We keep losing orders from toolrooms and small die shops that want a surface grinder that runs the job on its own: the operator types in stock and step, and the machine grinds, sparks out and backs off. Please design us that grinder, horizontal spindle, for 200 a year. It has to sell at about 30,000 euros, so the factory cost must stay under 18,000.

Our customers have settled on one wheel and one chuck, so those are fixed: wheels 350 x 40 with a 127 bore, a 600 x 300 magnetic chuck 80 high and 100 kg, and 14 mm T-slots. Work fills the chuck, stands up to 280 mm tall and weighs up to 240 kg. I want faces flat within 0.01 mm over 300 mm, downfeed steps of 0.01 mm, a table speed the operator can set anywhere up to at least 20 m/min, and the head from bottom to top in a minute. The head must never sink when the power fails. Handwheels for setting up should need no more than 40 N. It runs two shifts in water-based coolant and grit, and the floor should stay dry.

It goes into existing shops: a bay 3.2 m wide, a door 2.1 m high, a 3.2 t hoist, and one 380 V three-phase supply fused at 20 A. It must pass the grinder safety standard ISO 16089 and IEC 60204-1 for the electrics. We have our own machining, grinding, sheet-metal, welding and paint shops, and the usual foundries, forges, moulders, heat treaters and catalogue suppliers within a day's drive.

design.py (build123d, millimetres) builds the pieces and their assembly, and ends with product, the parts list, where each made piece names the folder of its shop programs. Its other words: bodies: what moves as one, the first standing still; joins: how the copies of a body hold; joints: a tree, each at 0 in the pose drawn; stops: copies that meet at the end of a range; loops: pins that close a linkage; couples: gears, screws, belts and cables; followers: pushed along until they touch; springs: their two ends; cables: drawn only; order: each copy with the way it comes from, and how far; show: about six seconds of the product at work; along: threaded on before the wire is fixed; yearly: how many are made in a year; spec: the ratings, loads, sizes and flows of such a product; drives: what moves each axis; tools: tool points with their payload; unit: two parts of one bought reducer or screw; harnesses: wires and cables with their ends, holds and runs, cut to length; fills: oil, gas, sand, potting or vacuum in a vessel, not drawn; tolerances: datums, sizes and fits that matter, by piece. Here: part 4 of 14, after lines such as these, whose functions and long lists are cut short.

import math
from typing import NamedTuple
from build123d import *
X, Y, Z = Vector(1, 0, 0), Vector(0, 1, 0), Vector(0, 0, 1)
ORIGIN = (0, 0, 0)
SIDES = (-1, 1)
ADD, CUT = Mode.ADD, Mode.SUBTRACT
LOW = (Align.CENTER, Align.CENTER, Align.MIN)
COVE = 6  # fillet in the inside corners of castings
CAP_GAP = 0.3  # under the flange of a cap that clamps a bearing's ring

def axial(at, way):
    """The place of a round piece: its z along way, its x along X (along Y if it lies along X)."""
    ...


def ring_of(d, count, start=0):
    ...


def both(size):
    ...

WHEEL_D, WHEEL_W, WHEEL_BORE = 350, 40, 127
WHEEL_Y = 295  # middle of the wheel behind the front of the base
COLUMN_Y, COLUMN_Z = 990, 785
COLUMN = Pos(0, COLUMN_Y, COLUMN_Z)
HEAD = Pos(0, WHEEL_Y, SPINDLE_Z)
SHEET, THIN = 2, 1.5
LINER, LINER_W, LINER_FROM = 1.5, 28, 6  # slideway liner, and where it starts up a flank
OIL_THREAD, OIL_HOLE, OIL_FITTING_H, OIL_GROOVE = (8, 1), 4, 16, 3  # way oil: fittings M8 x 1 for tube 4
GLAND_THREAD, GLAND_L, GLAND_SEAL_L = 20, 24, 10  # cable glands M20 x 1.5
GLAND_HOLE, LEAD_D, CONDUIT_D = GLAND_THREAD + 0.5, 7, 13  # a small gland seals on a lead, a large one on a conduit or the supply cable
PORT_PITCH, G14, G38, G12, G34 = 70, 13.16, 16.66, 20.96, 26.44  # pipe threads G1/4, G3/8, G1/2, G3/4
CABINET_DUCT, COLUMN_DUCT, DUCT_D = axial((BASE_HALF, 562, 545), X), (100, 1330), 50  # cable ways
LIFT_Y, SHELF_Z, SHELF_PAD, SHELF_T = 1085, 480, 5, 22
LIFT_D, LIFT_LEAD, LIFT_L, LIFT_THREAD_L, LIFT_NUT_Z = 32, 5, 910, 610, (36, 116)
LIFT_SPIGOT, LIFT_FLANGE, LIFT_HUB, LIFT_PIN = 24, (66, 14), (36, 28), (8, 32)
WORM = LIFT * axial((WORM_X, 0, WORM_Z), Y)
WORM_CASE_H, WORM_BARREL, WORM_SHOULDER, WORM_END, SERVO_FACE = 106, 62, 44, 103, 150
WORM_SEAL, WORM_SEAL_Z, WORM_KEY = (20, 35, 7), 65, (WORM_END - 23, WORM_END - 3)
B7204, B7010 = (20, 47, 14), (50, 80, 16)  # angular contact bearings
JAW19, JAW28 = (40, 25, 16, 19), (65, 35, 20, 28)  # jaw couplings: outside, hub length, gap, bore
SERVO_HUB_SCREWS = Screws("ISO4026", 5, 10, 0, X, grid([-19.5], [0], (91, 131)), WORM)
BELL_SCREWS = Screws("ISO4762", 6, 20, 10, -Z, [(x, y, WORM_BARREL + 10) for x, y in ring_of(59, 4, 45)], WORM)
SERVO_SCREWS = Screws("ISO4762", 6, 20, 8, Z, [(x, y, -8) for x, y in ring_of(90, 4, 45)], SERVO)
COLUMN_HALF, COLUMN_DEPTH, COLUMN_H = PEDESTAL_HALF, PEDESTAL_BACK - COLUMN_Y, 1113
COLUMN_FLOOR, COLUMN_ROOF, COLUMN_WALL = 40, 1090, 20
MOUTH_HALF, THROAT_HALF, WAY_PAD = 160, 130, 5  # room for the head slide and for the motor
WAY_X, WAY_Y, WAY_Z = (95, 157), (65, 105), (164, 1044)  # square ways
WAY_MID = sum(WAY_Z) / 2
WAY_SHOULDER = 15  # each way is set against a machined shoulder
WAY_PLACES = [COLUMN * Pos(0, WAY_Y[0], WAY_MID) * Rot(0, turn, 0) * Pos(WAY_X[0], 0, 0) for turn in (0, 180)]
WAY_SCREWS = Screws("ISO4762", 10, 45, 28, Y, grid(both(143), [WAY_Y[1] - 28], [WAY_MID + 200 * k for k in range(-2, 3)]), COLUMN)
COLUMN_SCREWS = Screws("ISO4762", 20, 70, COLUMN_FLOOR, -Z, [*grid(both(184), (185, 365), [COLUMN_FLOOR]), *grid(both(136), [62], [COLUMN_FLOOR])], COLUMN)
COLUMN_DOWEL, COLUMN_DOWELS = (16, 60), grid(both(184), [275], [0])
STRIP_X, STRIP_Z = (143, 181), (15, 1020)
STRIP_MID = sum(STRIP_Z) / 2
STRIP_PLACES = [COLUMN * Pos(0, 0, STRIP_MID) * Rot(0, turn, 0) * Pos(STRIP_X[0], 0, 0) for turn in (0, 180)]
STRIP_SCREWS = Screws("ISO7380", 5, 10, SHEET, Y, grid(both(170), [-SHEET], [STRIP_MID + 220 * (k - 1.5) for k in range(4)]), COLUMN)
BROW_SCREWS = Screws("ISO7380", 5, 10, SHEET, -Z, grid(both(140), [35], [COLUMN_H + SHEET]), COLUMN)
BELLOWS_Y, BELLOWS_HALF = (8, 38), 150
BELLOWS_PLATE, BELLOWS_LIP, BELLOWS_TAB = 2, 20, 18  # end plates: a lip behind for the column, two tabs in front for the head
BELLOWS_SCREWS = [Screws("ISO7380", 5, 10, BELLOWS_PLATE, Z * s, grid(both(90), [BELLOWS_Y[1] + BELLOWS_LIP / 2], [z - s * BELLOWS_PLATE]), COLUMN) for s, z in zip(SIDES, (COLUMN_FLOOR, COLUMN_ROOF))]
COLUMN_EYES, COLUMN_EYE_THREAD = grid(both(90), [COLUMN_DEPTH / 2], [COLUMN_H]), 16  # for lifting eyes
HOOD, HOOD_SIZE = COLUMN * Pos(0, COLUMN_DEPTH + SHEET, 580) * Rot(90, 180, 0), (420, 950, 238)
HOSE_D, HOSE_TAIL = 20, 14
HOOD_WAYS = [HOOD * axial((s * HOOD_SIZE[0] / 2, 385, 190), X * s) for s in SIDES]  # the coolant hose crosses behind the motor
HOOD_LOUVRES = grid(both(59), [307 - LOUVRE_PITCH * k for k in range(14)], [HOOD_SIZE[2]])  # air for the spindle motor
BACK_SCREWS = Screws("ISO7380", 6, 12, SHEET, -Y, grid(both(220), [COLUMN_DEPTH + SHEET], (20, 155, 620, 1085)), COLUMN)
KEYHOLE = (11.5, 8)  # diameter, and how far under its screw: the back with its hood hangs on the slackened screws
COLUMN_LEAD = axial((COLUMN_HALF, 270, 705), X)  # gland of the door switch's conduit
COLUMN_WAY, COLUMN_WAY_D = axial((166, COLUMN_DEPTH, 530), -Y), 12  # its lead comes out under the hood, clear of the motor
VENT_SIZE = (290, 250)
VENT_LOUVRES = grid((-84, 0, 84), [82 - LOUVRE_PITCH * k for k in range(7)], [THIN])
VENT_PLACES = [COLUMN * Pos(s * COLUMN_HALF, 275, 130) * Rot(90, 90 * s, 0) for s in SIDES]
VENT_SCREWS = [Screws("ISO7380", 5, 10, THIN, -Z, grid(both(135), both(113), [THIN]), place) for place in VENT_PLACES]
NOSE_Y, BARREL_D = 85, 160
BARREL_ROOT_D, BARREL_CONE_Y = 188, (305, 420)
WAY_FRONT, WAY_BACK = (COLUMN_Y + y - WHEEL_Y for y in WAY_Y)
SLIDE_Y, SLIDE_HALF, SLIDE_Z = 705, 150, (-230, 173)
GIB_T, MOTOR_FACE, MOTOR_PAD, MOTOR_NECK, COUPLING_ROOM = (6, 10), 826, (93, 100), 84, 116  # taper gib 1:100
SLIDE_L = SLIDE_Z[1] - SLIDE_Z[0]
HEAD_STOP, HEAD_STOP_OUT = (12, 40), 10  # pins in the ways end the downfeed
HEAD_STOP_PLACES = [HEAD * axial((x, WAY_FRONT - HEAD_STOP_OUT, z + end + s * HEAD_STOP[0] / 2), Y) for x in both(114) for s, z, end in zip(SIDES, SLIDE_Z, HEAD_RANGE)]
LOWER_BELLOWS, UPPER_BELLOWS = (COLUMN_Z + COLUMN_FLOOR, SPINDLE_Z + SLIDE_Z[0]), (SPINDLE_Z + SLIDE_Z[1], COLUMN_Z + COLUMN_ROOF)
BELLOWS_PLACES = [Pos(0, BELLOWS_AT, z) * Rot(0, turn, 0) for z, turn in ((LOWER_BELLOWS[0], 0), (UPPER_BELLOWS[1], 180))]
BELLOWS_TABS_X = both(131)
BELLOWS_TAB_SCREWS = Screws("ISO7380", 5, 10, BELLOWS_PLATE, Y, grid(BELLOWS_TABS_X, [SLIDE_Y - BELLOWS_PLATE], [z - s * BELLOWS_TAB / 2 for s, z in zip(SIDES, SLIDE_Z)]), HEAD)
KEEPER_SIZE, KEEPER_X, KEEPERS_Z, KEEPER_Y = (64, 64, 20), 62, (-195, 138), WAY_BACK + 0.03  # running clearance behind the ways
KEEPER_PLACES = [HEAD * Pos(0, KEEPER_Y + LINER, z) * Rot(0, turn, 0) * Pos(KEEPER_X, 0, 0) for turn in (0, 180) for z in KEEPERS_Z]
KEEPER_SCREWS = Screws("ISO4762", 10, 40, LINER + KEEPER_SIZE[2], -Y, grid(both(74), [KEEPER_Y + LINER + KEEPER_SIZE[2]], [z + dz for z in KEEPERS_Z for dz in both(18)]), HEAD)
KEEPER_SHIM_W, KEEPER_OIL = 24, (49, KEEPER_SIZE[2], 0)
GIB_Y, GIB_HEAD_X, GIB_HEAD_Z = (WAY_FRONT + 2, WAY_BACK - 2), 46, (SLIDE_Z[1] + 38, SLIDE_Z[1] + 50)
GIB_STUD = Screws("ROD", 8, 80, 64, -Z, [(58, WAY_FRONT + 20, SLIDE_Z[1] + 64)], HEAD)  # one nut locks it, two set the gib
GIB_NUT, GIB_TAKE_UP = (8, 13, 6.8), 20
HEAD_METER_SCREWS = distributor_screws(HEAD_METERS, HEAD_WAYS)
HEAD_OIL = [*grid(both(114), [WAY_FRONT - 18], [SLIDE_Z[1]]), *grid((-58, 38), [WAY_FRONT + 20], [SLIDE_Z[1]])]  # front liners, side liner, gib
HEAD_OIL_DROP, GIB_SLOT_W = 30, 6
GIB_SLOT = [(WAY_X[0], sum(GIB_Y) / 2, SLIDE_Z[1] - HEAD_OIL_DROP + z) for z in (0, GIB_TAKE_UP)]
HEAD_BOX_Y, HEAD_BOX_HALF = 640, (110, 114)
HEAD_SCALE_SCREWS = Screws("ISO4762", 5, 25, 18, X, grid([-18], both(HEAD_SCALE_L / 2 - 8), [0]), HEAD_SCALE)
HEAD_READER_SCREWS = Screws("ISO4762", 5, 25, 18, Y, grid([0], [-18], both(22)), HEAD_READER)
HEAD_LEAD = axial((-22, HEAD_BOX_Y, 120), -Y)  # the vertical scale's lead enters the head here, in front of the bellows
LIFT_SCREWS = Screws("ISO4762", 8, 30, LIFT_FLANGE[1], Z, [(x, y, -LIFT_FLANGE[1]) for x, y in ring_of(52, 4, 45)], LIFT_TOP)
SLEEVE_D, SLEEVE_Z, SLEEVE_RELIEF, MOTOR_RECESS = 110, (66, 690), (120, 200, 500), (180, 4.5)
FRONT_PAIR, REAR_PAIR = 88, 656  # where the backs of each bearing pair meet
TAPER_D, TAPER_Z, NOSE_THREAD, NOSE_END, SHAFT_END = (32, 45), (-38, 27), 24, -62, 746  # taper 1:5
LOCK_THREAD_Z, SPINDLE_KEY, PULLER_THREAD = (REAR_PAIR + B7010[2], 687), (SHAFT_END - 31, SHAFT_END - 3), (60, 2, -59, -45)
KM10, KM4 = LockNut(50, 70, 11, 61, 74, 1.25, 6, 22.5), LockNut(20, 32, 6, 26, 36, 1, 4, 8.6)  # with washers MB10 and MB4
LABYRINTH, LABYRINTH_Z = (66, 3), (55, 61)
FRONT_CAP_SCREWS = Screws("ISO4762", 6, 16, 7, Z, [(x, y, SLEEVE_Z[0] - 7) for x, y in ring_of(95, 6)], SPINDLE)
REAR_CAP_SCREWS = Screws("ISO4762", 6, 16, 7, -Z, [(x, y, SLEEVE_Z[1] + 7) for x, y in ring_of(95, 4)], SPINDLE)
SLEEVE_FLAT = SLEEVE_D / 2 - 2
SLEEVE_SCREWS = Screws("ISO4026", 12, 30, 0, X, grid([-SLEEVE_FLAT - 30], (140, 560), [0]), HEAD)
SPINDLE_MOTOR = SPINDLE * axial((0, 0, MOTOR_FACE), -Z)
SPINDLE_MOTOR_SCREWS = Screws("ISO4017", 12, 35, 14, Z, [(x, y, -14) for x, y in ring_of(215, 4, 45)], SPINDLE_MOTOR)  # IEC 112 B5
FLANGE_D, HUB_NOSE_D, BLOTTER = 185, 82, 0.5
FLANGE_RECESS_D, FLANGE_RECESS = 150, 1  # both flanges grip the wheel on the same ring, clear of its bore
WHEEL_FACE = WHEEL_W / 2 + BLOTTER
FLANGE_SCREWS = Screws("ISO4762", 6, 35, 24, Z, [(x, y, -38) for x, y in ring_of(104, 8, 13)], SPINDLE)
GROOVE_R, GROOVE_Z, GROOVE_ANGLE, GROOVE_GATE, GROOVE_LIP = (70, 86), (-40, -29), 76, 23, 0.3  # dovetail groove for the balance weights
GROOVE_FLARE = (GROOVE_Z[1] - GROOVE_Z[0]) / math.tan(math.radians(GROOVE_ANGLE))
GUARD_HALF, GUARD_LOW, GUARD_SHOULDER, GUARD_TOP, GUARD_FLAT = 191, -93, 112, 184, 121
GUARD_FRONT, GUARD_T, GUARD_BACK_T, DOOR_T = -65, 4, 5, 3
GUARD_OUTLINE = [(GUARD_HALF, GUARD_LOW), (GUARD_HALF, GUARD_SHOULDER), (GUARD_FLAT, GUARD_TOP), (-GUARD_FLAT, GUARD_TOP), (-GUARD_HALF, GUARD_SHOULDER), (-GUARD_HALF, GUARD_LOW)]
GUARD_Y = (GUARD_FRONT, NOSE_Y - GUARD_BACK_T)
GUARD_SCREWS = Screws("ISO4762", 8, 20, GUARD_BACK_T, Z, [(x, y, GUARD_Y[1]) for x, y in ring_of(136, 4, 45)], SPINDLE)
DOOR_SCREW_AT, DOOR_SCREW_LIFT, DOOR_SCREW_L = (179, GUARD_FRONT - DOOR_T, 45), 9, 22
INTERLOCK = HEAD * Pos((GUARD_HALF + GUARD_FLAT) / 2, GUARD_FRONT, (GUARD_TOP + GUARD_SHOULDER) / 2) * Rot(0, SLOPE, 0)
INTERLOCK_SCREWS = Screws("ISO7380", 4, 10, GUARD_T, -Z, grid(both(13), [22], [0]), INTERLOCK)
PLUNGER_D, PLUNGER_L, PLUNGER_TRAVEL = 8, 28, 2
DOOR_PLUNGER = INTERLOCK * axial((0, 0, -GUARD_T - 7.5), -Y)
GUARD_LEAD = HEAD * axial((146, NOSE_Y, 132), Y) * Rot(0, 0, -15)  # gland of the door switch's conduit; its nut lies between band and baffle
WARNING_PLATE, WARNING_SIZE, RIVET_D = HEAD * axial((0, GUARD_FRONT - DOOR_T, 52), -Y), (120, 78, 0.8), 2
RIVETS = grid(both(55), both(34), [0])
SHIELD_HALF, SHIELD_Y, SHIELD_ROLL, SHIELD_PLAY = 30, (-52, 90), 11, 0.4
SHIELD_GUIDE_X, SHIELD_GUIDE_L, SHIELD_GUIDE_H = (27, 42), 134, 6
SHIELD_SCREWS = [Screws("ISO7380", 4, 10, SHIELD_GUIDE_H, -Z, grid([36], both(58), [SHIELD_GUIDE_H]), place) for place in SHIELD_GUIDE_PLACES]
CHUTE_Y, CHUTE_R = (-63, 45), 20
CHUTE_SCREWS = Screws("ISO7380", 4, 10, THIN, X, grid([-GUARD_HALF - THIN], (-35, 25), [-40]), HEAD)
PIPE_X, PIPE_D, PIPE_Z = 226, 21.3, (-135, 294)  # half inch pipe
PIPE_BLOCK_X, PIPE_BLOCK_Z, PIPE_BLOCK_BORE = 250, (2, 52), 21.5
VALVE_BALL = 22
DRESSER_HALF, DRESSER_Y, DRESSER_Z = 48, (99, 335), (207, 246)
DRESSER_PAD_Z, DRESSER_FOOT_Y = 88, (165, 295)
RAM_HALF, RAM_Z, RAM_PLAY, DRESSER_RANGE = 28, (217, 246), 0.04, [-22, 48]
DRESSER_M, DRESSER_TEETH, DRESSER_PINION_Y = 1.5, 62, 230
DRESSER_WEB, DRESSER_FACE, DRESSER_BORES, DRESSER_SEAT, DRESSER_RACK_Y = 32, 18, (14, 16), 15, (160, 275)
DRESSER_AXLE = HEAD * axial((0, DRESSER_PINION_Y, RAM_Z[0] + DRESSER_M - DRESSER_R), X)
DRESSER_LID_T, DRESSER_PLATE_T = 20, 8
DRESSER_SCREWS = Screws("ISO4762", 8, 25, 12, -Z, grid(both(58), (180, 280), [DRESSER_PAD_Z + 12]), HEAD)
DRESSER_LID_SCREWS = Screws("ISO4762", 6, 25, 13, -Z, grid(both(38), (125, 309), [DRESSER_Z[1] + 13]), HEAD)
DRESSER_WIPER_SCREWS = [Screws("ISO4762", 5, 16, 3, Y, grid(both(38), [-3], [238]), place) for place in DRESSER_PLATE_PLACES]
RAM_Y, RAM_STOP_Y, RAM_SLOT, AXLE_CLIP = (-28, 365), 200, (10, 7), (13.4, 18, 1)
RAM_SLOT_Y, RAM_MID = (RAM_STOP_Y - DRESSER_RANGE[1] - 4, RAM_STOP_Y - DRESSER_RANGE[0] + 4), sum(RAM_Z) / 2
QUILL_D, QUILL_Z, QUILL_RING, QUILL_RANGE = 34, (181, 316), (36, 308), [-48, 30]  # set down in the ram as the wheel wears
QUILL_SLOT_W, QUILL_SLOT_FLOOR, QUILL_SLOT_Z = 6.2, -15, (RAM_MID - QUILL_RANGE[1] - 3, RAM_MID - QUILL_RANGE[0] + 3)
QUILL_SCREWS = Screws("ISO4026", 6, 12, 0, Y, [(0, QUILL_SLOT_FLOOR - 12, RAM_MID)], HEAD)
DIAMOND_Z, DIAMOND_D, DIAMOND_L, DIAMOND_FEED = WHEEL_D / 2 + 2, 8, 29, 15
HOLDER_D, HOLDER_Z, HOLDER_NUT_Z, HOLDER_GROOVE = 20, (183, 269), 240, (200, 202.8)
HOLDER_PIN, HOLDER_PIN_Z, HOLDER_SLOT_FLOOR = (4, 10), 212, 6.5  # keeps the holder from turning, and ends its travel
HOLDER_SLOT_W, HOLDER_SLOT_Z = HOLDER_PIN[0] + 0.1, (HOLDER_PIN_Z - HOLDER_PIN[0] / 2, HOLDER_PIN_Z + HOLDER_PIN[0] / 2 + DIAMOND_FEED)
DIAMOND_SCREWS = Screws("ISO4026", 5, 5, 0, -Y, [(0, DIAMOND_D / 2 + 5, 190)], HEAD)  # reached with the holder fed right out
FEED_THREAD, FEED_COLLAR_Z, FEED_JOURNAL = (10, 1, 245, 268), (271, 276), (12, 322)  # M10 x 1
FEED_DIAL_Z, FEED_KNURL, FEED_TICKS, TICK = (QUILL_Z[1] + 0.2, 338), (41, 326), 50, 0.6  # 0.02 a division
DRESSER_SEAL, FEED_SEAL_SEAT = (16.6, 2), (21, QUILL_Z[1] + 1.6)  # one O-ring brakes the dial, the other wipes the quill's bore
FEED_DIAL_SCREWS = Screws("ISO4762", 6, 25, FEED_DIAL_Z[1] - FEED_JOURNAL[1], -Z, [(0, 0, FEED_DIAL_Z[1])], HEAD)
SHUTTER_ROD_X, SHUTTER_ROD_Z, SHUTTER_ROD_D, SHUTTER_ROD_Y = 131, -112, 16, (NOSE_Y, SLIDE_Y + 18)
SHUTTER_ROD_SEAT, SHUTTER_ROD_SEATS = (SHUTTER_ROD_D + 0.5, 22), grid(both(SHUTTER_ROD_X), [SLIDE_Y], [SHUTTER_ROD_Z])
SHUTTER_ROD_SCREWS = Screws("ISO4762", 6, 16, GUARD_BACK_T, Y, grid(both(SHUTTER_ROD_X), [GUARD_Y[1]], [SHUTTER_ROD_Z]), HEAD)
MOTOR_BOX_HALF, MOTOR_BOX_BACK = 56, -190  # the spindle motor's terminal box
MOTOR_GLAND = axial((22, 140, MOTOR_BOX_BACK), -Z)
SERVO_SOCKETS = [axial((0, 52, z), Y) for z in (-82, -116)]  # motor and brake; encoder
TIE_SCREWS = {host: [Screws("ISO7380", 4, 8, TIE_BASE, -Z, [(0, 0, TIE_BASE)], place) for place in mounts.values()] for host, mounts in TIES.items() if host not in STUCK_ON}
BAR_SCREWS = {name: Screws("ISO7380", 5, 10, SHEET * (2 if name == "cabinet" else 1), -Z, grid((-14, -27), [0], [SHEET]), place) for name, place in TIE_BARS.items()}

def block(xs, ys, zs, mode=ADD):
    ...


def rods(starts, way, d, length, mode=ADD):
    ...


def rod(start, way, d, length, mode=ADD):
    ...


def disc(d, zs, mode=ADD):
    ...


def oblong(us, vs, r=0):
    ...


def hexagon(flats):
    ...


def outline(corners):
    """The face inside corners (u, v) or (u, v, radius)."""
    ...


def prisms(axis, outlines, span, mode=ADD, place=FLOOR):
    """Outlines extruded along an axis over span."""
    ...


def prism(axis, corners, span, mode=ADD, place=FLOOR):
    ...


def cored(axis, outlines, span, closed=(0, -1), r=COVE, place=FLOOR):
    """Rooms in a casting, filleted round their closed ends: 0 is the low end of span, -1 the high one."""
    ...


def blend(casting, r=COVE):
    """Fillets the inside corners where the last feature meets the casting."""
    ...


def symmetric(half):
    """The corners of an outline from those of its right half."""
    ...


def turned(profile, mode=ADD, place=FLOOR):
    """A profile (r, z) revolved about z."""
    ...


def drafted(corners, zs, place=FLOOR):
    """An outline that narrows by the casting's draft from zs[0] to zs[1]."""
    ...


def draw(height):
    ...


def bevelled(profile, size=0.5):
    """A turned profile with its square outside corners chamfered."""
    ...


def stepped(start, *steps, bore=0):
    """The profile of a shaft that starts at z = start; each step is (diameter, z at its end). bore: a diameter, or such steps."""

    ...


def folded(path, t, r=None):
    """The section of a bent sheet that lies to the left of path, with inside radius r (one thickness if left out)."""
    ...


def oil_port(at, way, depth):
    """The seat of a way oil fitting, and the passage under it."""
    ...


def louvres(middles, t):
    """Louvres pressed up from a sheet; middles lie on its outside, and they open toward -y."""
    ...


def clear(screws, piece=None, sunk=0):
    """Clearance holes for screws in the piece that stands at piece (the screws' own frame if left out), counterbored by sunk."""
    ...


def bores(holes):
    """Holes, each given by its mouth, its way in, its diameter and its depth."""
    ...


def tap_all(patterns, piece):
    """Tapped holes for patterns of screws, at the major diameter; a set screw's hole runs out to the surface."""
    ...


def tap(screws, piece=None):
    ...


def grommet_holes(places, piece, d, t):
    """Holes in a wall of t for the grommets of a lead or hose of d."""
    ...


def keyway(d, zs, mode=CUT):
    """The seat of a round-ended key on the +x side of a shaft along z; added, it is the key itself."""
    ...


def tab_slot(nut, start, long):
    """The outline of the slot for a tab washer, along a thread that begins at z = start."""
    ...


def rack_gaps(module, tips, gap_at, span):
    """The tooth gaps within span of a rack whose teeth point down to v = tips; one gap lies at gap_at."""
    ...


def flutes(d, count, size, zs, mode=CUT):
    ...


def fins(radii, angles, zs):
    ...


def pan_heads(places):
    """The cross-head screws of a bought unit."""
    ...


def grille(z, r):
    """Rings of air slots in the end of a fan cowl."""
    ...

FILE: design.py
def make_servo_bell():
    start = WORM_SHOULDER + B7204[2]
    with BuildPart() as bell:
        block(both(40), both(40), (WORM_BARREL, SERVO_FACE))
        turned(bevelled(stepped(start, (46.95, WORM_BARREL + 2))))
        turned(stepped(start, (38, start + 2), (30, WORM_SEAL_Z), (WORM_SEAL[1], WORM_BARREL + 10), (70, SERVO_FACE)), CUT)  # servo 80 input
        clear(BELL_SCREWS)
        tap(SERVO_SCREWS, WORM)
        rod((0, 0, SERVO_HUB_SCREWS.seats[0][2]), -X, 12, 40, CUT)  # for the key of the coupling's set screw
    return bell.part


def make_servo_motor():
    with BuildPart() as motor:
        block(both(40), both(40), (-127, 0))
        chamfer(motor.edges().filter_by(Axis.Z), 4.8)
        rods(SERVO_SCREWS.seats, -Z, 13.2, 142, CUT)
        prism("Z", ring_of(76, 8, 22.5), (-150, -127))  # encoder
        disc(70, (0, 3))
        for place in SERVO_SOCKETS:  # sockets M17
            prism("Z", oblong(both(12), both(11), 2), (-22, -10), place=place)
            turned(stepped(-10, (17, 0)), place=place)
            turned(stepped(-10, (14, 0), bore=11), CUT, place)
        disc(19.2, (-120, 3), CUT)
        clear(SERVO_SCREWS)
    return motor.part


def make_elevating_flange():
    with BuildPart() as flange:
        turned(bevelled(stepped(-LIFT_FLANGE[1], (LIFT_FLANGE[0], 0), (LIFT_HUB[0] - 0.03, LIFT_HUB[1]), bore=LIFT_SPIGOT)))
        rod((-LIFT_HUB[0] / 2, 0, LIFT_HUB[1] / 2), X, LIFT_PIN[0], LIFT_HUB[0], CUT)
        clear(LIFT_SCREWS)
    return flange.part


def make_elevating_screw():
    end = LIFT_THREAD_L - LIFT_L
    with BuildPart() as screw:
        turned(bevelled(stepped(-LIFT_L, (LIFT_D, end), (26, end + 2 * LIFT_LEAD), (LIFT_D, -LIFT_FLANGE[1]), (LIFT_SPIGOT - 0.02, LIFT_HUB[1])), 1))  # Tr 32 x 5
        rod((-LIFT_SPIGOT / 2, 0, LIFT_HUB[1] / 2), X, LIFT_PIN[0], LIFT_SPIGOT, CUT)
    return screw.part


# ---------------------------------------------------------------- column


def column_casting():
    rear, rooms = COLUMN_DEPTH - COLUMN_WALL, ((COLUMN_FLOOR, 380), (396, 735), (751, COLUMN_ROOF))
    side, seat = COLUMN_HALF - COLUMN_WALL, WAY_Y[1] + WAY_PAD
    cell = [(MOUTH_HALF + 20, COLUMN_WALL), (side, COLUMN_WALL), (side, rear), (THROAT_HALF + 18, rear), (THROAT_HALF + 18, 135), (MOUTH_HALF + 20, 135)]
    shoulder = [(MOUTH_HALF, WAY_Y[1] - WAY_SHOULDER - 3), (WAY_X[1], WAY_Y[1] - WAY_SHOULDER), (WAY_X[1], WAY_Y[1]), (MOUTH_HALF, WAY_Y[1])]
    with BuildPart() as column:
        prism("Z", oblong(both(COLUMN_HALF), (0, COLUMN_DEPTH), 8), (0, COLUMN_H))
        cored("Z", [symmetric([(MOUTH_HALF, -20, 6), (MOUTH_HALF, seat, 4), (THROAT_HALF, seat, 4), (THROAT_HALF, rear, 10)])], (COLUMN_FLOOR, COLUMN_ROOF), r=3)
        prisms("Z", [oblong((s * THROAT_HALF, s * MOUTH_HALF), (WAY_Y[1], seat + 5)) for s in SIDES], WAY_Z)  # seats of the ways
        prisms("Z", [[(s * x, y) for x, y in shoulder] for s in SIDES], WAY_Z)
        for zs in rooms:  # each side is a ribbed double wall
            cored("Z", [[(s * x, y, 10) for x, y in cell] for s in SIDES], zs)
        prisms("Y", [oblong(both(THROAT_HALF), (270, 1030), 20), oblong(both(15), (COLUMN_FLOOR + 5, 110), 15)], (rear - 10, COLUMN_DEPTH), CUT)
        prisms("X", [oblong((195, 350), (low + 70, high - 70), 40) for low, high in rooms], both(THROAT_HALF + 20), CUT)  # core windows
        for place in VENT_PLACES:
            prism("Z", oblong(both(120), (-80, 100), 15), (-COLUMN_WALL - 5, 0), CUT, COLUMN.inverse() * place)
        rod((0, LIFT_Y - COLUMN_Y, 0), Z, 45, COLUMN_FLOOR, CUT)
        rod((0, LIFT_Y - COLUMN_Y, COLUMN_ROOF), Z, 72, COLUMN_H - COLUMN_ROOF, CUT)  # the elevating screw goes in here
        rod((COLUMN_DUCT[0], COLUMN_DUCT[1] - COLUMN_Y, 0), Z, DUCT_D, COLUMN_FLOOR, CUT)
    return column.part


def column_threads():
    return WAY_SCREWS, STRIP_SCREWS, HEAD_SCALE_SCREWS, BROW_SCREWS, BACK_SCREWS, *VENT_SCREWS, *TIE_SCREWS["Column"], BAR_SCREWS["column"]


def column_through_threads():
    """Tapped through the floor and the roof; each is its mouth, its way in, its diameter and its depth."""
    roof = COLUMN_H - COLUMN_ROOF
    return [*[((x, y, z), -screws.way, screws.d, wall) for screws, z, wall in zip(BELLOWS_SCREWS, (0, COLUMN_H), (COLUMN_FLOOR, roof)) for x, y, _ in screws.seats],
            *[(at, -Z, COLUMN_EYE_THREAD, roof) for at in COLUMN_EYES]]


def make_column():
    with BuildPart() as column:
        add(column_casting())
        rods(COLUMN_DOWELS, Z, COLUMN_DOWEL[0], COLUMN_FLOOR, CUT)
        bores(column_through_threads())
        clear(COLUMN_SCREWS)
        tap_all(column_threads(), COLUMN)
        rod(COLUMN_LEAD.position, -X, GLAND_THREAD, COLUMN_WALL, CUT)
        rod(COLUMN_WAY.position, -Y, COLUMN_WAY_D, COLUMN_WALL, CUT)
    return column.part


def make_column_way():
    with BuildPart() as way:
        block((0, WAY_X[1] - WAY_X[0]), (0, WAY_Y[1] - WAY_Y[0]), both(WAY_Z[1] - WAY_MID))
        chamfer(way.edges().filter_by(Axis.Z), 1)
        clear(WAY_SCREWS, WAY_PLACES[0], sunk=12)
        for place in HEAD_STOP_PLACES[2:]:
            turned(stepped(0, (HEAD_STOP[0], 55)), CUT, WAY_PLACES[0].inverse() * place)
    return way.part


def make_column_strip():
    with BuildPart() as strip:
        block((0, STRIP_X[1] - STRIP_X[0]), (-SHEET, 0), both(STRIP_Z[1] - STRIP_MID))
        clear(STRIP_SCREWS, STRIP_PLACES[0])
    return strip.part


def make_column_brow():
    top = COLUMN_H + SHEET
    with BuildPart() as brow:
        prism("X", folded([(145, top), (-2 * SHEET, top), (-2 * SHEET, STRIP_Z[1])], SHEET), both(STRIP_X[1]))
        clear(BROW_SCREWS)
    return brow.part


def make_bellows(side, folds):
    """A flat concertina along z, from the column at 0 to the head; side 0 lies under the head, 1 over it."""
    low, high = (LOWER_BELLOWS, UPPER_BELLOWS)[side]
    length, deep, cloth = high - low, (BELLOWS_Y[1] - BELLOWS_Y[0]) / 2, 2
    pitch = (length - 2 * BELLOWS_PLATE) / folds
    zigzag = [((deep - cloth) if k % 2 == 0 else -deep, BELLOWS_PLATE + pitch * k / 2) for k in range(2 * folds + 1)]
    with BuildPart() as bellows:
        prism("X", [*zigzag, *[(y + cloth, z) for y, z in zigzag[::-1]]], both(BELLOWS_HALF))
        prisms("X", [oblong(both(deep), (z, z + BELLOWS_PLATE)) for z in (0, length - BELLOWS_PLATE)], both(BELLOWS_HALF))
        block(both(105), (deep, deep + BELLOWS_LIP), (0, BELLOWS_PLATE))
        prisms("Y", [oblong((x - BELLOWS_TAB / 2, x + BELLOWS_TAB / 2), (length, length + BELLOWS_TAB)) for x in BELLOWS_TABS_X], (-deep, BELLOWS_PLATE - deep))
        clear(BELLOWS_SCREWS[side], BELLOWS_PLACES[side])
        clear(BELLOWS_TAB_SCREWS, BELLOWS_PLACES[side])
    return bellows.part


def make_column_back():
    with BuildPart() as back:
        block(both(COLUMN_HALF - 2), (COLUMN_DEPTH, COLUMN_DEPTH + SHEET), (2, COLUMN_H))
        prisms("Y", [oblong(both(190), (135, 1035), 10), oblong(both(5), (-10, 103), 5)], (COLUMN_DEPTH, COLUMN_DEPTH + SHEET), CUT)
        clear(BACK_SCREWS)
        rods([(x, y, z - KEYHOLE[1]) for x, y, z in BACK_SCREWS.seats if z > 100], -Y, KEYHOLE[0], SHEET, CUT)
    return back.part


def make_motor_hood_end():
    wide, _, deep = HOOD_SIZE
    with BuildPart() as end:
        prism("Y", [(-wide / 2, 0), (wide / 2, 0), (wide / 2, deep, 2 * THIN), (-wide / 2, deep, 2 * THIN)], both(THIN / 2))
    return end.part


def make_motor_hood():
    wide, high, deep = HOOD_SIZE
    with BuildPart() as hood:
        prism("Y", folded([(wide / 2, 0), (wide / 2, deep), (-wide / 2, deep), (-wide / 2, 0)], THIN), both(high / 2 - THIN))
        louvres(HOOD_LOUVRES, THIN)
        grommet_holes(HOOD_WAYS, HOOD, HOSE_D, THIN)
    return hood.part


def make_column_vent():
    with BuildPart() as vent:
        Box(*VENT_SIZE, THIN, align=LOW)
        louvres(VENT_LOUVRES, THIN)
        clear(VENT_SCREWS[0])
    return vent.part


# ---------------------------------------------------------------- wheelhead and spindle


def wheelhead_casting():
    face, (low, high) = WAY_FRONT - LINER, SLIDE_Z
    (relief, first, last), core = SLEEVE_RELIEF, SLEEVE_D / 2 - 5
    front, back = REAR_PAIR + B7010[2], WAY_BACK - 18
    with BuildPart() as head:
        loft([Pos(0, y, 0) * Plane.XZ.location * outline(oblong(both(x), zs, 16)) for y, x, zs in zip((HEAD_BOX_Y, SLIDE_Y + 2), HEAD_BOX_HALF, ((-170, 150), (-215, 163)))])
        fillet(head.edges().group_by(Axis.Y)[0], 10)
        block(both(SLIDE_HALF), (SLIDE_Y, face), SLIDE_Z)
        blend(head)
        turned([(0, NOSE_Y), (BARREL_D / 2, NOSE_Y), (BARREL_D / 2, BARREL_CONE_Y[0], 60), (BARREL_ROOT_D / 2, BARREL_CONE_Y[1], 60), (BARREL_ROOT_D / 2, HEAD_BOX_Y + 1), (0, HEAD_BOX_Y + 1)],
               place=axial(ORIGIN, Y))
        blend(head, 5)
        prism("Z", oblong(both(70), DRESSER_FOOT_Y, 8), (30, DRESSER_PAD_Z))
        blend(head, 4)
        prism("Y", [(LINER - WAY_X[0], low), (WAY_X[0] - GIB_T[0], low), (WAY_X[0] - GIB_T[1], high), (LINER - WAY_X[0], high)], (face, KEEPER_Y))  # between the ways
        block(both(MOTOR_PAD[0]), (WAY_BACK + 4, MOTOR_FACE), both(MOTOR_PAD[1]))
        block(both(MOTOR_NECK), (face, MOTOR_FACE), both(MOTOR_PAD[1]))
        prism("Y", symmetric([(58, low), (58, -MOTOR_PAD[1], COVE), (70, -MOTOR_PAD[1]), (70, 0)]), (face, MOTOR_FACE))  # boss for the elevating screw
        cored("Z", [symmetric([(84, front, 12), (84, face - 24, 12), (62, face - 2, 12), (62, back, 12)])], (low + 50, high - 38))  # a hollow box round the coupling
        prisms("Y", [oblong(both(36), zs, 12) for zs in ((-170, -112), (108, 133))], (WAY_FRONT, MOTOR_FACE), CUT)  # core windows
        rod((0, WAY_FRONT, 0), Y, COUPLING_ROOM, MOTOR_FACE - WAY_FRONT, CUT)
        turned([(0, 0), (core, 0), (core, first - 40), (relief / 2, first), (relief / 2, last), (core, last + 40), (core, SLIDE_Y), (0, SLIDE_Y)], CUT, axial(ORIGIN, Y))  # relieved between the seats
    return head.part


def wheelhead_threads():
    return KEEPER_SCREWS, GIB_STUD, HEAD_METER_SCREWS, LIFT_SCREWS, SLEEVE_SCREWS, SPINDLE_MOTOR_SCREWS, GUARD_SCREWS, DRESSER_SCREWS, BELLOWS_TAB_SCREWS, HEAD_READER_SCREWS, *TIE_SCREWS["Wheelhead"]


def head_oil_drillings():
    """From each running face to the passage under its oil fitting: mouth, way in, diameter and depth."""
    z = SLIDE_Z[1] - HEAD_OIL_DROP
    *front, (left, y, _), (right, *_) = HEAD_OIL
    return [*[((x, WAY_FRONT - LINER, z), -Y, OIL_HOLE, WAY_FRONT - LINER - at) for x, at, _ in front],
            ((LINER - WAY_X[0], y, z), X, OIL_HOLE, WAY_X[0] - LINER + left), ((WAY_X[0] - GIB_T[1] + 0.5, y, z), -X, OIL_HOLE + 1, WAY_X[0] - GIB_T[1] + 0.5 - right)]


def make_wheelhead():
    with BuildPart() as head:
        add(wheelhead_casting())
        rod((0, NOSE_Y, 0), Y, SLEEVE_D, SLIDE_Y - NOSE_Y, CUT)
        rod((0, MOTOR_FACE, 0), -Y, *MOTOR_RECESS, CUT)  # IEC 112 B5 bell
        rod((0, LIFT_Y - WHEEL_Y, SLIDE_Z[0]), Z, LIFT_HUB[0], LIFT_HUB[1] + 2, CUT)
        rod(HEAD_LEAD.position, Y, GLAND_THREAD, REAR_PAIR + B7010[2] - HEAD_BOX_Y, CUT)
        for at in HEAD_OIL:
            oil_port(at, -Z, HEAD_OIL_DROP + 3)
        bores(head_oil_drillings())
        rods(SHUTTER_ROD_SEATS, Y, *SHUTTER_ROD_SEAT, CUT)
        tap_all(wheelhead_threads(), HEAD)
    return head.part


def gib_outline():
    x, tip, (under, top) = WAY_X[0], SLIDE_Z[0] + GIB_TAKE_UP, GIB_HEAD_Z
    thin, thick = (GIB_T[0] + (GIB_T[1] - GIB_T[0]) * (z - SLIDE_Z[0]) / SLIDE_L for z in (tip, under))
    return [(x - thin, tip), (x - 0.03, tip), (x - 0.03, top, 2), (GIB_HEAD_X, top, 2), (GIB_HEAD_X, under, 2), (x - thick, under, 8)]


def gib_slot():
    """Lets the oil through to the running face, however far the gib is taken up."""
    (_, y, low), (_, _, high), r = *GIB_SLOT, GIB_SLOT_W / 2
    return oblong((y - r, y + r), (low - r, high + r), r - 0.01)


def make_gib():
    with BuildPart() as gib:
        prism("Y", gib_outline(), GIB_Y)
        prism("X", gib_slot(), (GIB_HEAD_X, WAY_X[0]), CUT)
        clear(GIB_STUD)
    return gib.part


def make_keeper():
    wide, high, thick = KEEPER_SIZE
    with BuildPart() as keeper:
        prism("Y", oblong((0, wide), both(high / 2), 3), (0, thick))
        oil_port(KEEPER_OIL, -Y, thick)
        clear(KEEPER_SCREWS, KEEPER_PLACES[0])
    return keeper.part


def make_keeper_liner():
    x, half = KEEPER_OIL[0], KEEPER_SIZE[1] / 2
    with BuildPart() as liner:
        prism("Y", oblong((x - LINER_W / 2, x + LINER_W / 2), both(half), 3), (-LINER, 0))
        prism("Y", oblong((x - OIL_HOLE / 2, x + OIL_HOLE / 2), both(half - 10), OIL_HOLE / 2), (-LINER, 0), CUT)  # oil groove
    return liner.part


def make_keeper_shim():
    """Fitted to give the keeper its running clearance, and thinned to take up wear."""
    with BuildPart() as shim:
        prism("Y", oblong((0, KEEPER_SHIM_W), both(KEEPER_SIZE[1] / 2), 3), (-LINER, 0))
        clear(KEEPER_SCREWS, KEEPER_PLACES[0])
    return shim.part


def make_spindle_shaft():
    bore, _, wide = B7010
    nose = stepped(NOSE_END, (NOSE_THREAD, TAPER_Z[0] - 3), (21.6, TAPER_Z[0]))[:-1]
    body = stepped(TAPER_Z[1], (TAPER_D[1], 50), (60, FRONT_PAIR - wide), (bore, 120), (49, 625), (bore, LOCK_THREAD_Z[0] - 2), (47.6, LOCK_THREAD_Z[0] + 1), (bore, LOCK_THREAD_Z[1]),
                   (40, SHAFT_END - JAW28[1]), (28, SHAFT_END))[1:]
    with BuildPart() as shaft:
        turned(bevelled([*nose, (TAPER_D[0] / 2, TAPER_Z[0]), *body], 0.8))
        for z, way in ((NOSE_END, Z), (SHAFT_END, -Z)):  # centre holes
            turned([(0, 0), (3.5, 0), (1.6, 1.9), (1.6, 6), (0, 6)], CUT, axial((0, 0, z), way))
        prism("X", tab_slot(KM10, LOCK_THREAD_Z[0], LOCK_THREAD_Z[1] - LOCK_THREAD_Z[0]), (KM10.slot_floor, bore), CUT)
        keyway(28, SPINDLE_KEY)
    return shaft.part


def make_spindle_sleeve():
    _, outside, wide = B7010
    with BuildPart() as sleeve:
        turned(bevelled(stepped(SLEEVE_Z[0], (SLEEVE_D - 0.02, SLEEVE_Z[1]), bore=[(outside, FRONT_PAIR + wide), (72, REAR_PAIR - wide - 4), (outside, SLEEVE_Z[1])]), 1))  # the rear pair floats
        rods([(-SLEEVE_FLAT, 0, y) for _, y, _ in SLEEVE_SCREWS.seats], -X, 13, 3, CUT)  # seats of the set screws
        tap(FRONT_CAP_SCREWS)
        tap(REAR_CAP_SCREWS)
    return sleeve.part


def make_spindle_spacer():
    """Clamped between the bearings, it stiffens the shaft."""
    first, last = FRONT_PAIR + B7010[2], REAR_PAIR - B7010[2]
    with BuildPart() as spacer:
        turned(bevelled(stepped(first, (58, first + 8), (68, last - 8), (58, last), bore=50.05)))
    return spacer.part


def make_spindle_front_cap():
    end = FRONT_PAIR - B7010[2]
    with BuildPart() as cap:
        turned(bevelled(stepped(52, (109, SLEEVE_Z[0] - CAP_GAP), (79.95, end), bore=[(60.4, SLEEVE_Z[0] + 2), (70, end)])))
        for z in LABYRINTH_Z:
            disc(LABYRINTH[0], (z, z + LABYRINTH[1]), CUT)
        rod((0, 0, LABYRINTH_Z[0] + LABYRINTH[1] / 2), Y, 2.5, 60, CUT)  # drain
        clear(FRONT_CAP_SCREWS, sunk=7)
    return cap.part


def make_spindle_rear_cap():
    with BuildPart() as cap:
        turned(bevelled(stepped(SLEEVE_Z[1] - 2, (79.95, SLEEVE_Z[1]), (109, SLEEVE_Z[1] + 14), bore=40.4)))
        clear(REAR_CAP_SCREWS, sunk=7)
    return cap.part


def make_spindle_motor():
    with BuildPart() as motor:
        turned([(0, 4), (90, 4), (90, 0), (125, 0), (125, -14), (80, -14), (80, -50), (94, -58), (94, -250), (110, -250), (110, -332, 22), (0, -332)])
        fins((90, 110), [a for a in range(0, 360, 10) if not 60 < a < 120], (-250, -70))
        prism("Y", oblong(both(MOTOR_BOX_HALF), (MOTOR_BOX_BACK, -78), 8), (80, 164))  # terminal box
        prism("Z", hexagon(24), (0, 16), place=MOTOR_GLAND)
        tap_all((BAR_SCREWS["motor"], *TIE_SCREWS["Spindle motor"]), SPINDLE_MOTOR)
        grille(-332, 84)
        disc(28.2, (-260, 4), CUT)
        clear(SPINDLE_MOTOR_SCREWS)
    return motor.part

def make_wheel():
    """With a paper blotter on each face."""
    with BuildPart() as wheel:
        turned(stepped(-WHEEL_FACE, (FLANGE_D + 16, -WHEEL_W / 2), (WHEEL_D, WHEEL_W / 2), (FLANGE_D + 16, WHEEL_FACE), bore=WHEEL_BORE))
    return wheel.part


def wheel_hub_blank():
    """The puller screws into its nose."""
    seat, nose = WHEEL_BORE / 2 - 0.03, HUB_NOSE_D / 2 - 0.03
    d, _, mouth, end = PULLER_THREAD
    with BuildPart() as hub:
        turned(bevelled([(TAPER_D[0] / 2 - 0.2, -40), (d / 2, -40), (d / 2, mouth), (nose, mouth), (nose, -14), (seat, -14), (seat, WHEEL_FACE),
                         (FLANGE_D / 2, WHEEL_FACE), (FLANGE_D / 2, 30), (50, 38), (24, 38), (24, TAPER_Z[1]), (TAPER_D[1] / 2, TAPER_Z[1])], 1))  # wheel arbor 127
        disc(d + 1, (end, -41), CUT)
    return hub.part


def make_wheel_hub():
    with BuildPart() as hub:
        add(wheel_hub_blank())
        turned(oblong((WHEEL_BORE / 2, FLANGE_RECESS_D / 2), (WHEEL_FACE, WHEEL_FACE + FLANGE_RECESS)), CUT)
        tap(FLANGE_SCREWS)
    return hub.part


def clamp_ring_blank():
    mouth = GROOVE_Z[0]
    with BuildPart() as ring:
        turned(bevelled([(HUB_NOSE_D / 2, -45), (GROOVE_R[0] - 4, -45), (GROOVE_R[0] - 2, mouth), (FLANGE_D / 2, mouth), (FLANGE_D / 2, -WHEEL_FACE), (HUB_NOSE_D / 2, -WHEEL_FACE)], 1))
        disc(FLANGE_RECESS_D, (-WHEEL_FACE - FLANGE_RECESS, 0), CUT)
    return ring.part


def make_wheel_clamp_ring():
    (inner, outer), (mouth, floor) = GROOVE_R, GROOVE_Z
    with BuildPart() as ring:
        add(clamp_ring_blank())
        turned([(inner, mouth), (inner - GROOVE_FLARE, floor), (outer + GROOVE_FLARE, floor), (outer, mouth)], CUT)
        turned(oblong((inner - GROOVE_LIP, outer + GROOVE_LIP), GROOVE_Z), CUT)
        rod((sum(GROOVE_R) / 2, 0, mouth - 5), Z, GROOVE_GATE, floor - mouth + 5, CUT)  # the weights go in here
        clear(FLANGE_SCREWS, sunk=7)
    return ring.part


def make_balance_weight():
    """Its set screw bears on the floor of the groove and wedges it under the flanks."""
    mouth, floor = GROOVE_Z
    neck = (GROOVE_R[1] - GROOVE_R[0]) / 2 - 0.02
    with BuildPart() as weight:
        turned([(4, mouth - 2), (7, mouth - 2), (neck, mouth), (neck + GROOVE_FLARE * (1 - 1 / (floor - mouth)), floor - 1), (4, floor - 1)])
    return weight.part


def make_spindle_nut():
    with BuildPart() as nut:
        turned(bevelled(stepped(-44, (46, -40))))
        prism("Z", hexagon(36), (-60, -44))
        disc(NOSE_THREAD, (-60, -40), CUT)  # M24 x 1.5, left hand
    return nut.part


# ---------------------------------------------------------------- wheel guard and coolant pipe


def make_guard_band():
    room = QUILL_D / 2 + 1.5
    with BuildPart() as band:
        prism("Y", folded(GUARD_OUTLINE, GUARD_T), GUARD_Y)
        prism("Z", oblong(both(room), (DRESSER_RANGE[0] - room, DRESSER_RANGE[1] + room), room), (GUARD_TOP - GUARD_T, GUARD_TOP), CUT)  # for the dresser's quill
        clear(INTERLOCK_SCREWS, HEAD)
        tap(CHUTE_SCREWS)
        tap_all(SHIELD_SCREWS, HEAD)
    return band.part


def make_guard_back():
    with BuildPart() as back:
        prism("Y", [(x, z, 2 * GUARD_T if z > 0 else 0) for x, z in GUARD_OUTLINE], (GUARD_Y[1], NOSE_Y))
        rod((0, GUARD_Y[1], 0), Y, SLEEVE_D + 2, GUARD_BACK_T, CUT)
        prisms("Y", [oblong([x + side for side in both(12)], (SHUTTER_ROD_Z - 10, 0), 10) for x in both(SHUTTER_ROD_X)], (GUARD_Y[1], NOSE_Y))  # ears for the shutter's rods
        clear(SHUTTER_ROD_SCREWS)
        turned(stepped(-GUARD_BACK_T, (GLAND_HOLE, 0)), CUT, HEAD.inverse() * GUARD_LEAD)
        clear(GUARD_SCREWS, HEAD)
    return back.part


def make_slot_shield():
    """It travels with the dresser's quill, and covers its slot in the guard; its front edge is rolled."""
    with BuildPart() as shield:
        block(both(SHIELD_GUIDE_X[0] - 1), SHIELD_Y, (0, THIN))
        revolve(shield.faces().sort_by(Axis.Y)[0], Axis((0, SHIELD_Y[0], SHIELD_ROLL / 2), -X), 270)
        prism("Z", oblong(both(SHIELD_HALF), (SHIELD_Y[0] + 3, SHIELD_Y[1]), 2), (0, THIN))
        prism("Z", oblong(both(QUILL_D / 2 + 1.5), both(QUILL_D / 2 + 0.2), QUILL_D / 2 + 0.2), (0, THIN), CUT)
    return shield.part


def make_shield_guide():
    ys = both(SHIELD_GUIDE_L / 2)
    with BuildPart() as guide:
        block(SHIELD_GUIDE_X, ys, (0, SHIELD_GUIDE_H))
        block((0, SHIELD_HALF + SHIELD_PLAY), ys, (0, THIN + SHIELD_PLAY), CUT)
        clear(SHIELD_SCREWS[0])
    return guide.part


def make_guard_baffle():
    inside, under = GUARD_HALF - GUARD_T, GUARD_TOP - GUARD_T
    edge = DOOR_T / math.sqrt(2)
    with BuildPart() as baffle:
        prism("Y", folded([(78, under - edge), (inside - edge, under - inside + 78)], DOOR_T), GUARD_Y)
    return baffle.part


def make_guard_lug():
    x, _, z = DOOR_SCREW_AT
    with BuildPart() as lug:
        block((x - 8, GUARD_HALF - GUARD_T), (GUARD_FRONT, GUARD_FRONT + 20), (z - 8, z + 8))
        turned(stepped(DOOR_T, (13, DOOR_T + 10.5), (8, DOOR_T + 20)), CUT, axial(DOOR_SCREW_AT, Y))
    return lug.part


def make_guard_door():
    with BuildPart() as door:
        prism("Y", [(x, z, 2 * GUARD_T if z > 0 else 1) for x, z in GUARD_OUTLINE], (GUARD_FRONT - DOOR_T, GUARD_FRONT))
        rod(DOOR_SCREW_AT, Y, 8.1, DOOR_T, CUT)
        rods([(HEAD.inverse() * WARNING_PLATE * Pos(at)).position for at in RIVETS], Y, RIVET_D, DOOR_T, CUT)
    return door.part


def make_warning_plate():
    wide, high, thick = WARNING_SIZE
    with BuildPart() as plate:
        prism("Z", oblong(both(wide / 2), both(high / 2), 3), (0, thick))
        rods(RIVETS, Z, RIVET_D + 0.4, thick, CUT)
    return plate.part


def make_drive_rivet():
    with BuildPart() as rivet:
        turned([(0, -5), (RIVET_D / 2, -5), (RIVET_D / 2, 0), (1.8, 0), (1.8, 1.3, 1.1), (0, 1.3)])
    return rivet.part


def make_door_screw():
    """A thumb screw that an E-clip keeps in the door."""
    groove = -DOOR_T - DOOR_SCREW_LIFT
    with BuildPart() as screw:
        turned([(0, -DOOR_SCREW_L), (3, -DOOR_SCREW_L), (4, 1 - DOOR_SCREW_L), (4, 0), (8, 0), (8, 8), (14, 8), (14, 17), (13, 18), (0, 18)])
        turned(oblong((3, 4), (groove - 0.75, groove)), CUT)
    return screw.part


def make_plunger():
    """Of a limit switch, with its tip at z = 0."""
    with BuildPart() as plunger:
        turned([(0, -PLUNGER_L), (PLUNGER_D / 2, -PLUNGER_L), (PLUNGER_D / 2, 0, 3), (0, 0)])
    return plunger.part


def make_door_switch():
    with BuildPart() as switch:
        block(both(19), (3, 48), (-GUARD_T - 15, -GUARD_T))
        turned(stepped(-PLUNGER_L - 1, (PLUNGER_D + 0.1, 0)), CUT, INTERLOCK.inverse() * DOOR_PLUNGER)
        pan_heads([INTERLOCK.inverse() * DOOR_PLUNGER * Pos(x, 0, -4.5) for x in both(13)])
        tap(INTERLOCK_SCREWS)
    return switch.part


def make_spark_chute():
    """A scoop under the left wall that turns the spray down."""
    x, z = -GUARD_HALF, GUARD_LOW
    with BuildPart() as chute:
        section = folded([(x - THIN, -28), (x - THIN, z - 1), (x - 24, z - 1), (x - 24, z - 32), (x + 8, z - 32)], THIN)
        section[3], section[6] = (*section[3][:2], CHUTE_R), (*section[6][:2], CHUTE_R - THIN)
        prism("Y", section, CHUTE_Y)
        block((x - 10, x), (CHUTE_Y[0], GUARD_FRONT + 16), (z - 3, 0), CUT)  # clears the hinge
        clear(CHUTE_SCREWS)
    return chute.part


def make_pipe_block():
    with BuildPart() as holder:
        block((GUARD_HALF, PIPE_BLOCK_X), both(25), PIPE_BLOCK_Z)
        rod((PIPE_X, 0, 0), Z, PIPE_BLOCK_BORE, 60, CUT)
        rod((PIPE_X, 0, sum(PIPE_BLOCK_Z) / 2), X, 8, 30, CUT)
    return holder.part


def make_pipe_knob():
    with BuildPart() as knob:
        turned([(0, 0), (4, 0), (4, 22), (9, 22), (10, 33), (20, 34, 2), (20, 46, 4), (0, 47)])
        flutes(44, 7, 11, (30, 48))
    return knob.part


def make_coolant_pipe():
    low, high = PIPE_Z
    with BuildPart() as pipe:
        turned(stepped(low, (G12, low + 14), (PIPE_D, high - 14), (G12, high), bore=15.3))
    return pipe.part


def make_nozzle():
    with BuildPart() as nozzle:
        prism("Y", [(18, 0, 2), (-20, 0), (-104, -13), (-104, -17), (18, -18, 2)], both(14))
        disc(26, (0, 12))
        turned(oblong((12, 14.5), (8, 11), 1))  # rolled bead
        prism("Y", [(15, -2), (-20, -2), (-104, -14), (-104, -16), (15, -16)], both(12), CUT)
        turned(stepped(-3, (15, 0), (G12, 12)), CUT)
    return nozzle.part


def make_coolant_valve():
    with BuildPart() as valve:
        turned([(0, -20), (13, -20), (16, -12), (16, 12), (13, 20), (HOSE_TAIL / 2, 30), (HOSE_TAIL / 2, 48), (0, 48)])
        for zs in ((-32, -20), (20, 30)):
            prism("Z", hexagon(26), zs)
        rod(ORIGIN, -Y, 16, 22)
        turned(stepped(-32, (G12, -20), (11, 48)), CUT)
        rod(ORIGIN, -Y, 13.1, 22, CUT)
        Sphere(VALVE_BALL / 2 + 0.05, mode=CUT)
    return valve.part


def make_coolant_valve_lever():
    with BuildPart() as lever:
        Sphere(VALVE_BALL / 2)
        rod(ORIGIN, -Y, 13, 27)
        prism("Y", oblong(both(6), (-20, 26), 5), (-31, -23), place=Rot(0, 35, 0))
        disc(10, both(VALVE_BALL / 2), CUT)
    return lever.part


# ---------------------------------------------------------------- overhead dresser


def dresser_casting():
    """With stock on its top, its ends and its foot; parted at x = 0."""
    under, slide = DRESSER_PAD_Z - 5, oblong((DRESSER_Y[0] - 4, DRESSER_Y[1] + 4), (DRESSER_Z[0] - draw(DRESSER_HALF), DRESSER_Z[1] + 4))
    with BuildPart() as body:
        for shape, half in ((slide, DRESSER_HALF), (oblong(DRESSER_FOOT_Y, (under, DRESSER_Z[0] + 5)), DRESSER_WEB), (oblong(DRESSER_FOOT_Y, (under, DRESSER_PAD_Z + 16)), 70)):
            drafted(shape, (0, half), Plane.YZ.location)
        fillet(body.edges().filter_by(Edge.is_interior), 4)
        mirror(about=Plane.YZ)
    return body.part


def dresser_well():
    """The cored room of the pinion."""
    return oblong(both(14), (DRESSER_PINION_Y - 54, DRESSER_PINION_Y + 54), 6)


def make_dresser_body():
    with BuildPart() as body:
        add(dresser_casting())
        block(both(80), DRESSER_Y, (DRESSER_PAD_Z, DRESSER_Z[1]), Mode.INTERSECT)
        block(both(RAM_HALF), DRESSER_Y, RAM_Z, CUT)
        prism("Z", dresser_well(), (DRESSER_PAD_Z, RAM_Z[0]), CUT)
        turned(stepped(-DRESSER_WEB, (34, 2 - DRESSER_WEB), (DRESSER_BORES[0], 0), (DRESSER_BORES[1], DRESSER_WEB - 2), (34, DRESSER_WEB)), CUT, HEAD.inverse() * DRESSER_AXLE)
        clear(DRESSER_SCREWS, sunk=5)
        tap(DRESSER_LID_SCREWS)
        tap_all(DRESSER_WIPER_SCREWS, HEAD)
    return body.part


def make_dresser_lid():
    with BuildPart() as lid:
        block(both(DRESSER_HALF), DRESSER_Y, (DRESSER_Z[1], DRESSER_Z[1] + DRESSER_LID_T))
        rod((0, RAM_STOP_Y, DRESSER_Z[1]), Z, 8, DRESSER_LID_T, CUT)
        clear(DRESSER_LID_SCREWS, sunk=7)
    return lid.part


def end_plate_blank():
    ys = (-DRESSER_PLATE_T, 0)
    with BuildPart() as plate:
        block(both(DRESSER_HALF), ys, (DRESSER_Z[0], DRESSER_Z[1] + DRESSER_LID_T))
        block(both(RAM_HALF + 0.3), ys, (RAM_Z[0] - 0.3, RAM_Z[1] + 0.3), CUT)
    return plate.part


def make_dresser_end_plate():
    with BuildPart() as plate:
        add(end_plate_blank())
        clear(DRESSER_WIPER_SCREWS[0], sunk=DRESSER_PLATE_T - DRESSER_WIPER_SCREWS[0].grip)
    return plate.part


def ram_blank():
    with BuildPart() as ram:
        prism("Z", oblong(both(RAM_HALF - RAM_PLAY / 2), RAM_Y, 1), (RAM_Z[0], RAM_Z[1] - RAM_PLAY))
    return ram.part


def make_dresser_ram():
    with BuildPart() as ram:
        add(ram_blank())
        prisms("X", rack_gaps(DRESSER_M, RAM_Z[0], DRESSER_PINION_Y, DRESSER_RACK_Y), both(RAM_HALF), CUT)
        prism("Z", oblong(both(RAM_SLOT[0] / 2), RAM_SLOT_Y, RAM_SLOT[0] / 2), (RAM_Z[1] - RAM_SLOT[1], RAM_Z[1]), CUT)  # for the stop pin
        disc(QUILL_D, RAM_Z, CUT)
        tap(QUILL_SCREWS)
    return ram.part


def make_dresser_quill():
    (low, top), (ring, shoulder), floor = QUILL_Z, QUILL_RING, FEED_COLLAR_Z[1]
    with BuildPart() as quill:
        turned(bevelled(stepped(low, (QUILL_D - 0.04, shoulder - 2), (QUILL_D - 1, shoulder), (ring, top))))
        turned(stepped(low, (HOLDER_D, floor - 2), (HOLDER_D - 0.5, floor), (FEED_JOURNAL[0], top)), CUT)
        turned([(0, low), (HOLDER_D / 2 + 0.8, low), (HOLDER_D / 2, low + 2), (0, low + 2)], CUT)  # lead-in for the O-ring
        prism("Y", oblong(both(QUILL_SLOT_W / 2), QUILL_SLOT_Z, QUILL_SLOT_W / 2), (-QUILL_D / 2, QUILL_SLOT_FLOOR), CUT)
        rod((0, 0, HOLDER_PIN_Z), Y, HOLDER_PIN[0], QUILL_D, CUT)
        rod((0, -ring / 2, top), -Z, TICK, 6, CUT)  # index of the dial
    return quill.part


def make_diamond_holder():
    with BuildPart() as holder:
        turned(bevelled(stepped(HOLDER_Z[0], (HOLDER_D - 0.03, HOLDER_Z[1]))))
        disc(FEED_THREAD[0], (HOLDER_NUT_Z, HOLDER_Z[1]), CUT)
        disc(DIAMOND_D + 0.1, (HOLDER_Z[0], DIAMOND_Z + DIAMOND_L), CUT)
        turned(oblong((DRESSER_SEAL[0] / 2, HOLDER_D), HOLDER_GROOVE), CUT)
        prism("Y", oblong(both(HOLDER_SLOT_W / 2), HOLDER_SLOT_Z, HOLDER_SLOT_W / 2), (HOLDER_SLOT_FLOOR, HOLDER_D), CUT)
        rod((0, 0, DIAMOND_SCREWS.seats[0][2]), Y, DIAMOND_SCREWS.d, HOLDER_D, CUT)
    return holder.part


def make_dresser_feed_screw():
    (d, _, first, last), (journal, top) = FEED_THREAD, FEED_JOURNAL
    with BuildPart() as screw:
        turned(bevelled(stepped(first, (d, last), (d - 1.5, FEED_COLLAR_Z[0]), (HOLDER_D - 2, FEED_COLLAR_Z[1]), (journal - 0.04, top))))
        tap(FEED_DIAL_SCREWS)
    return screw.part
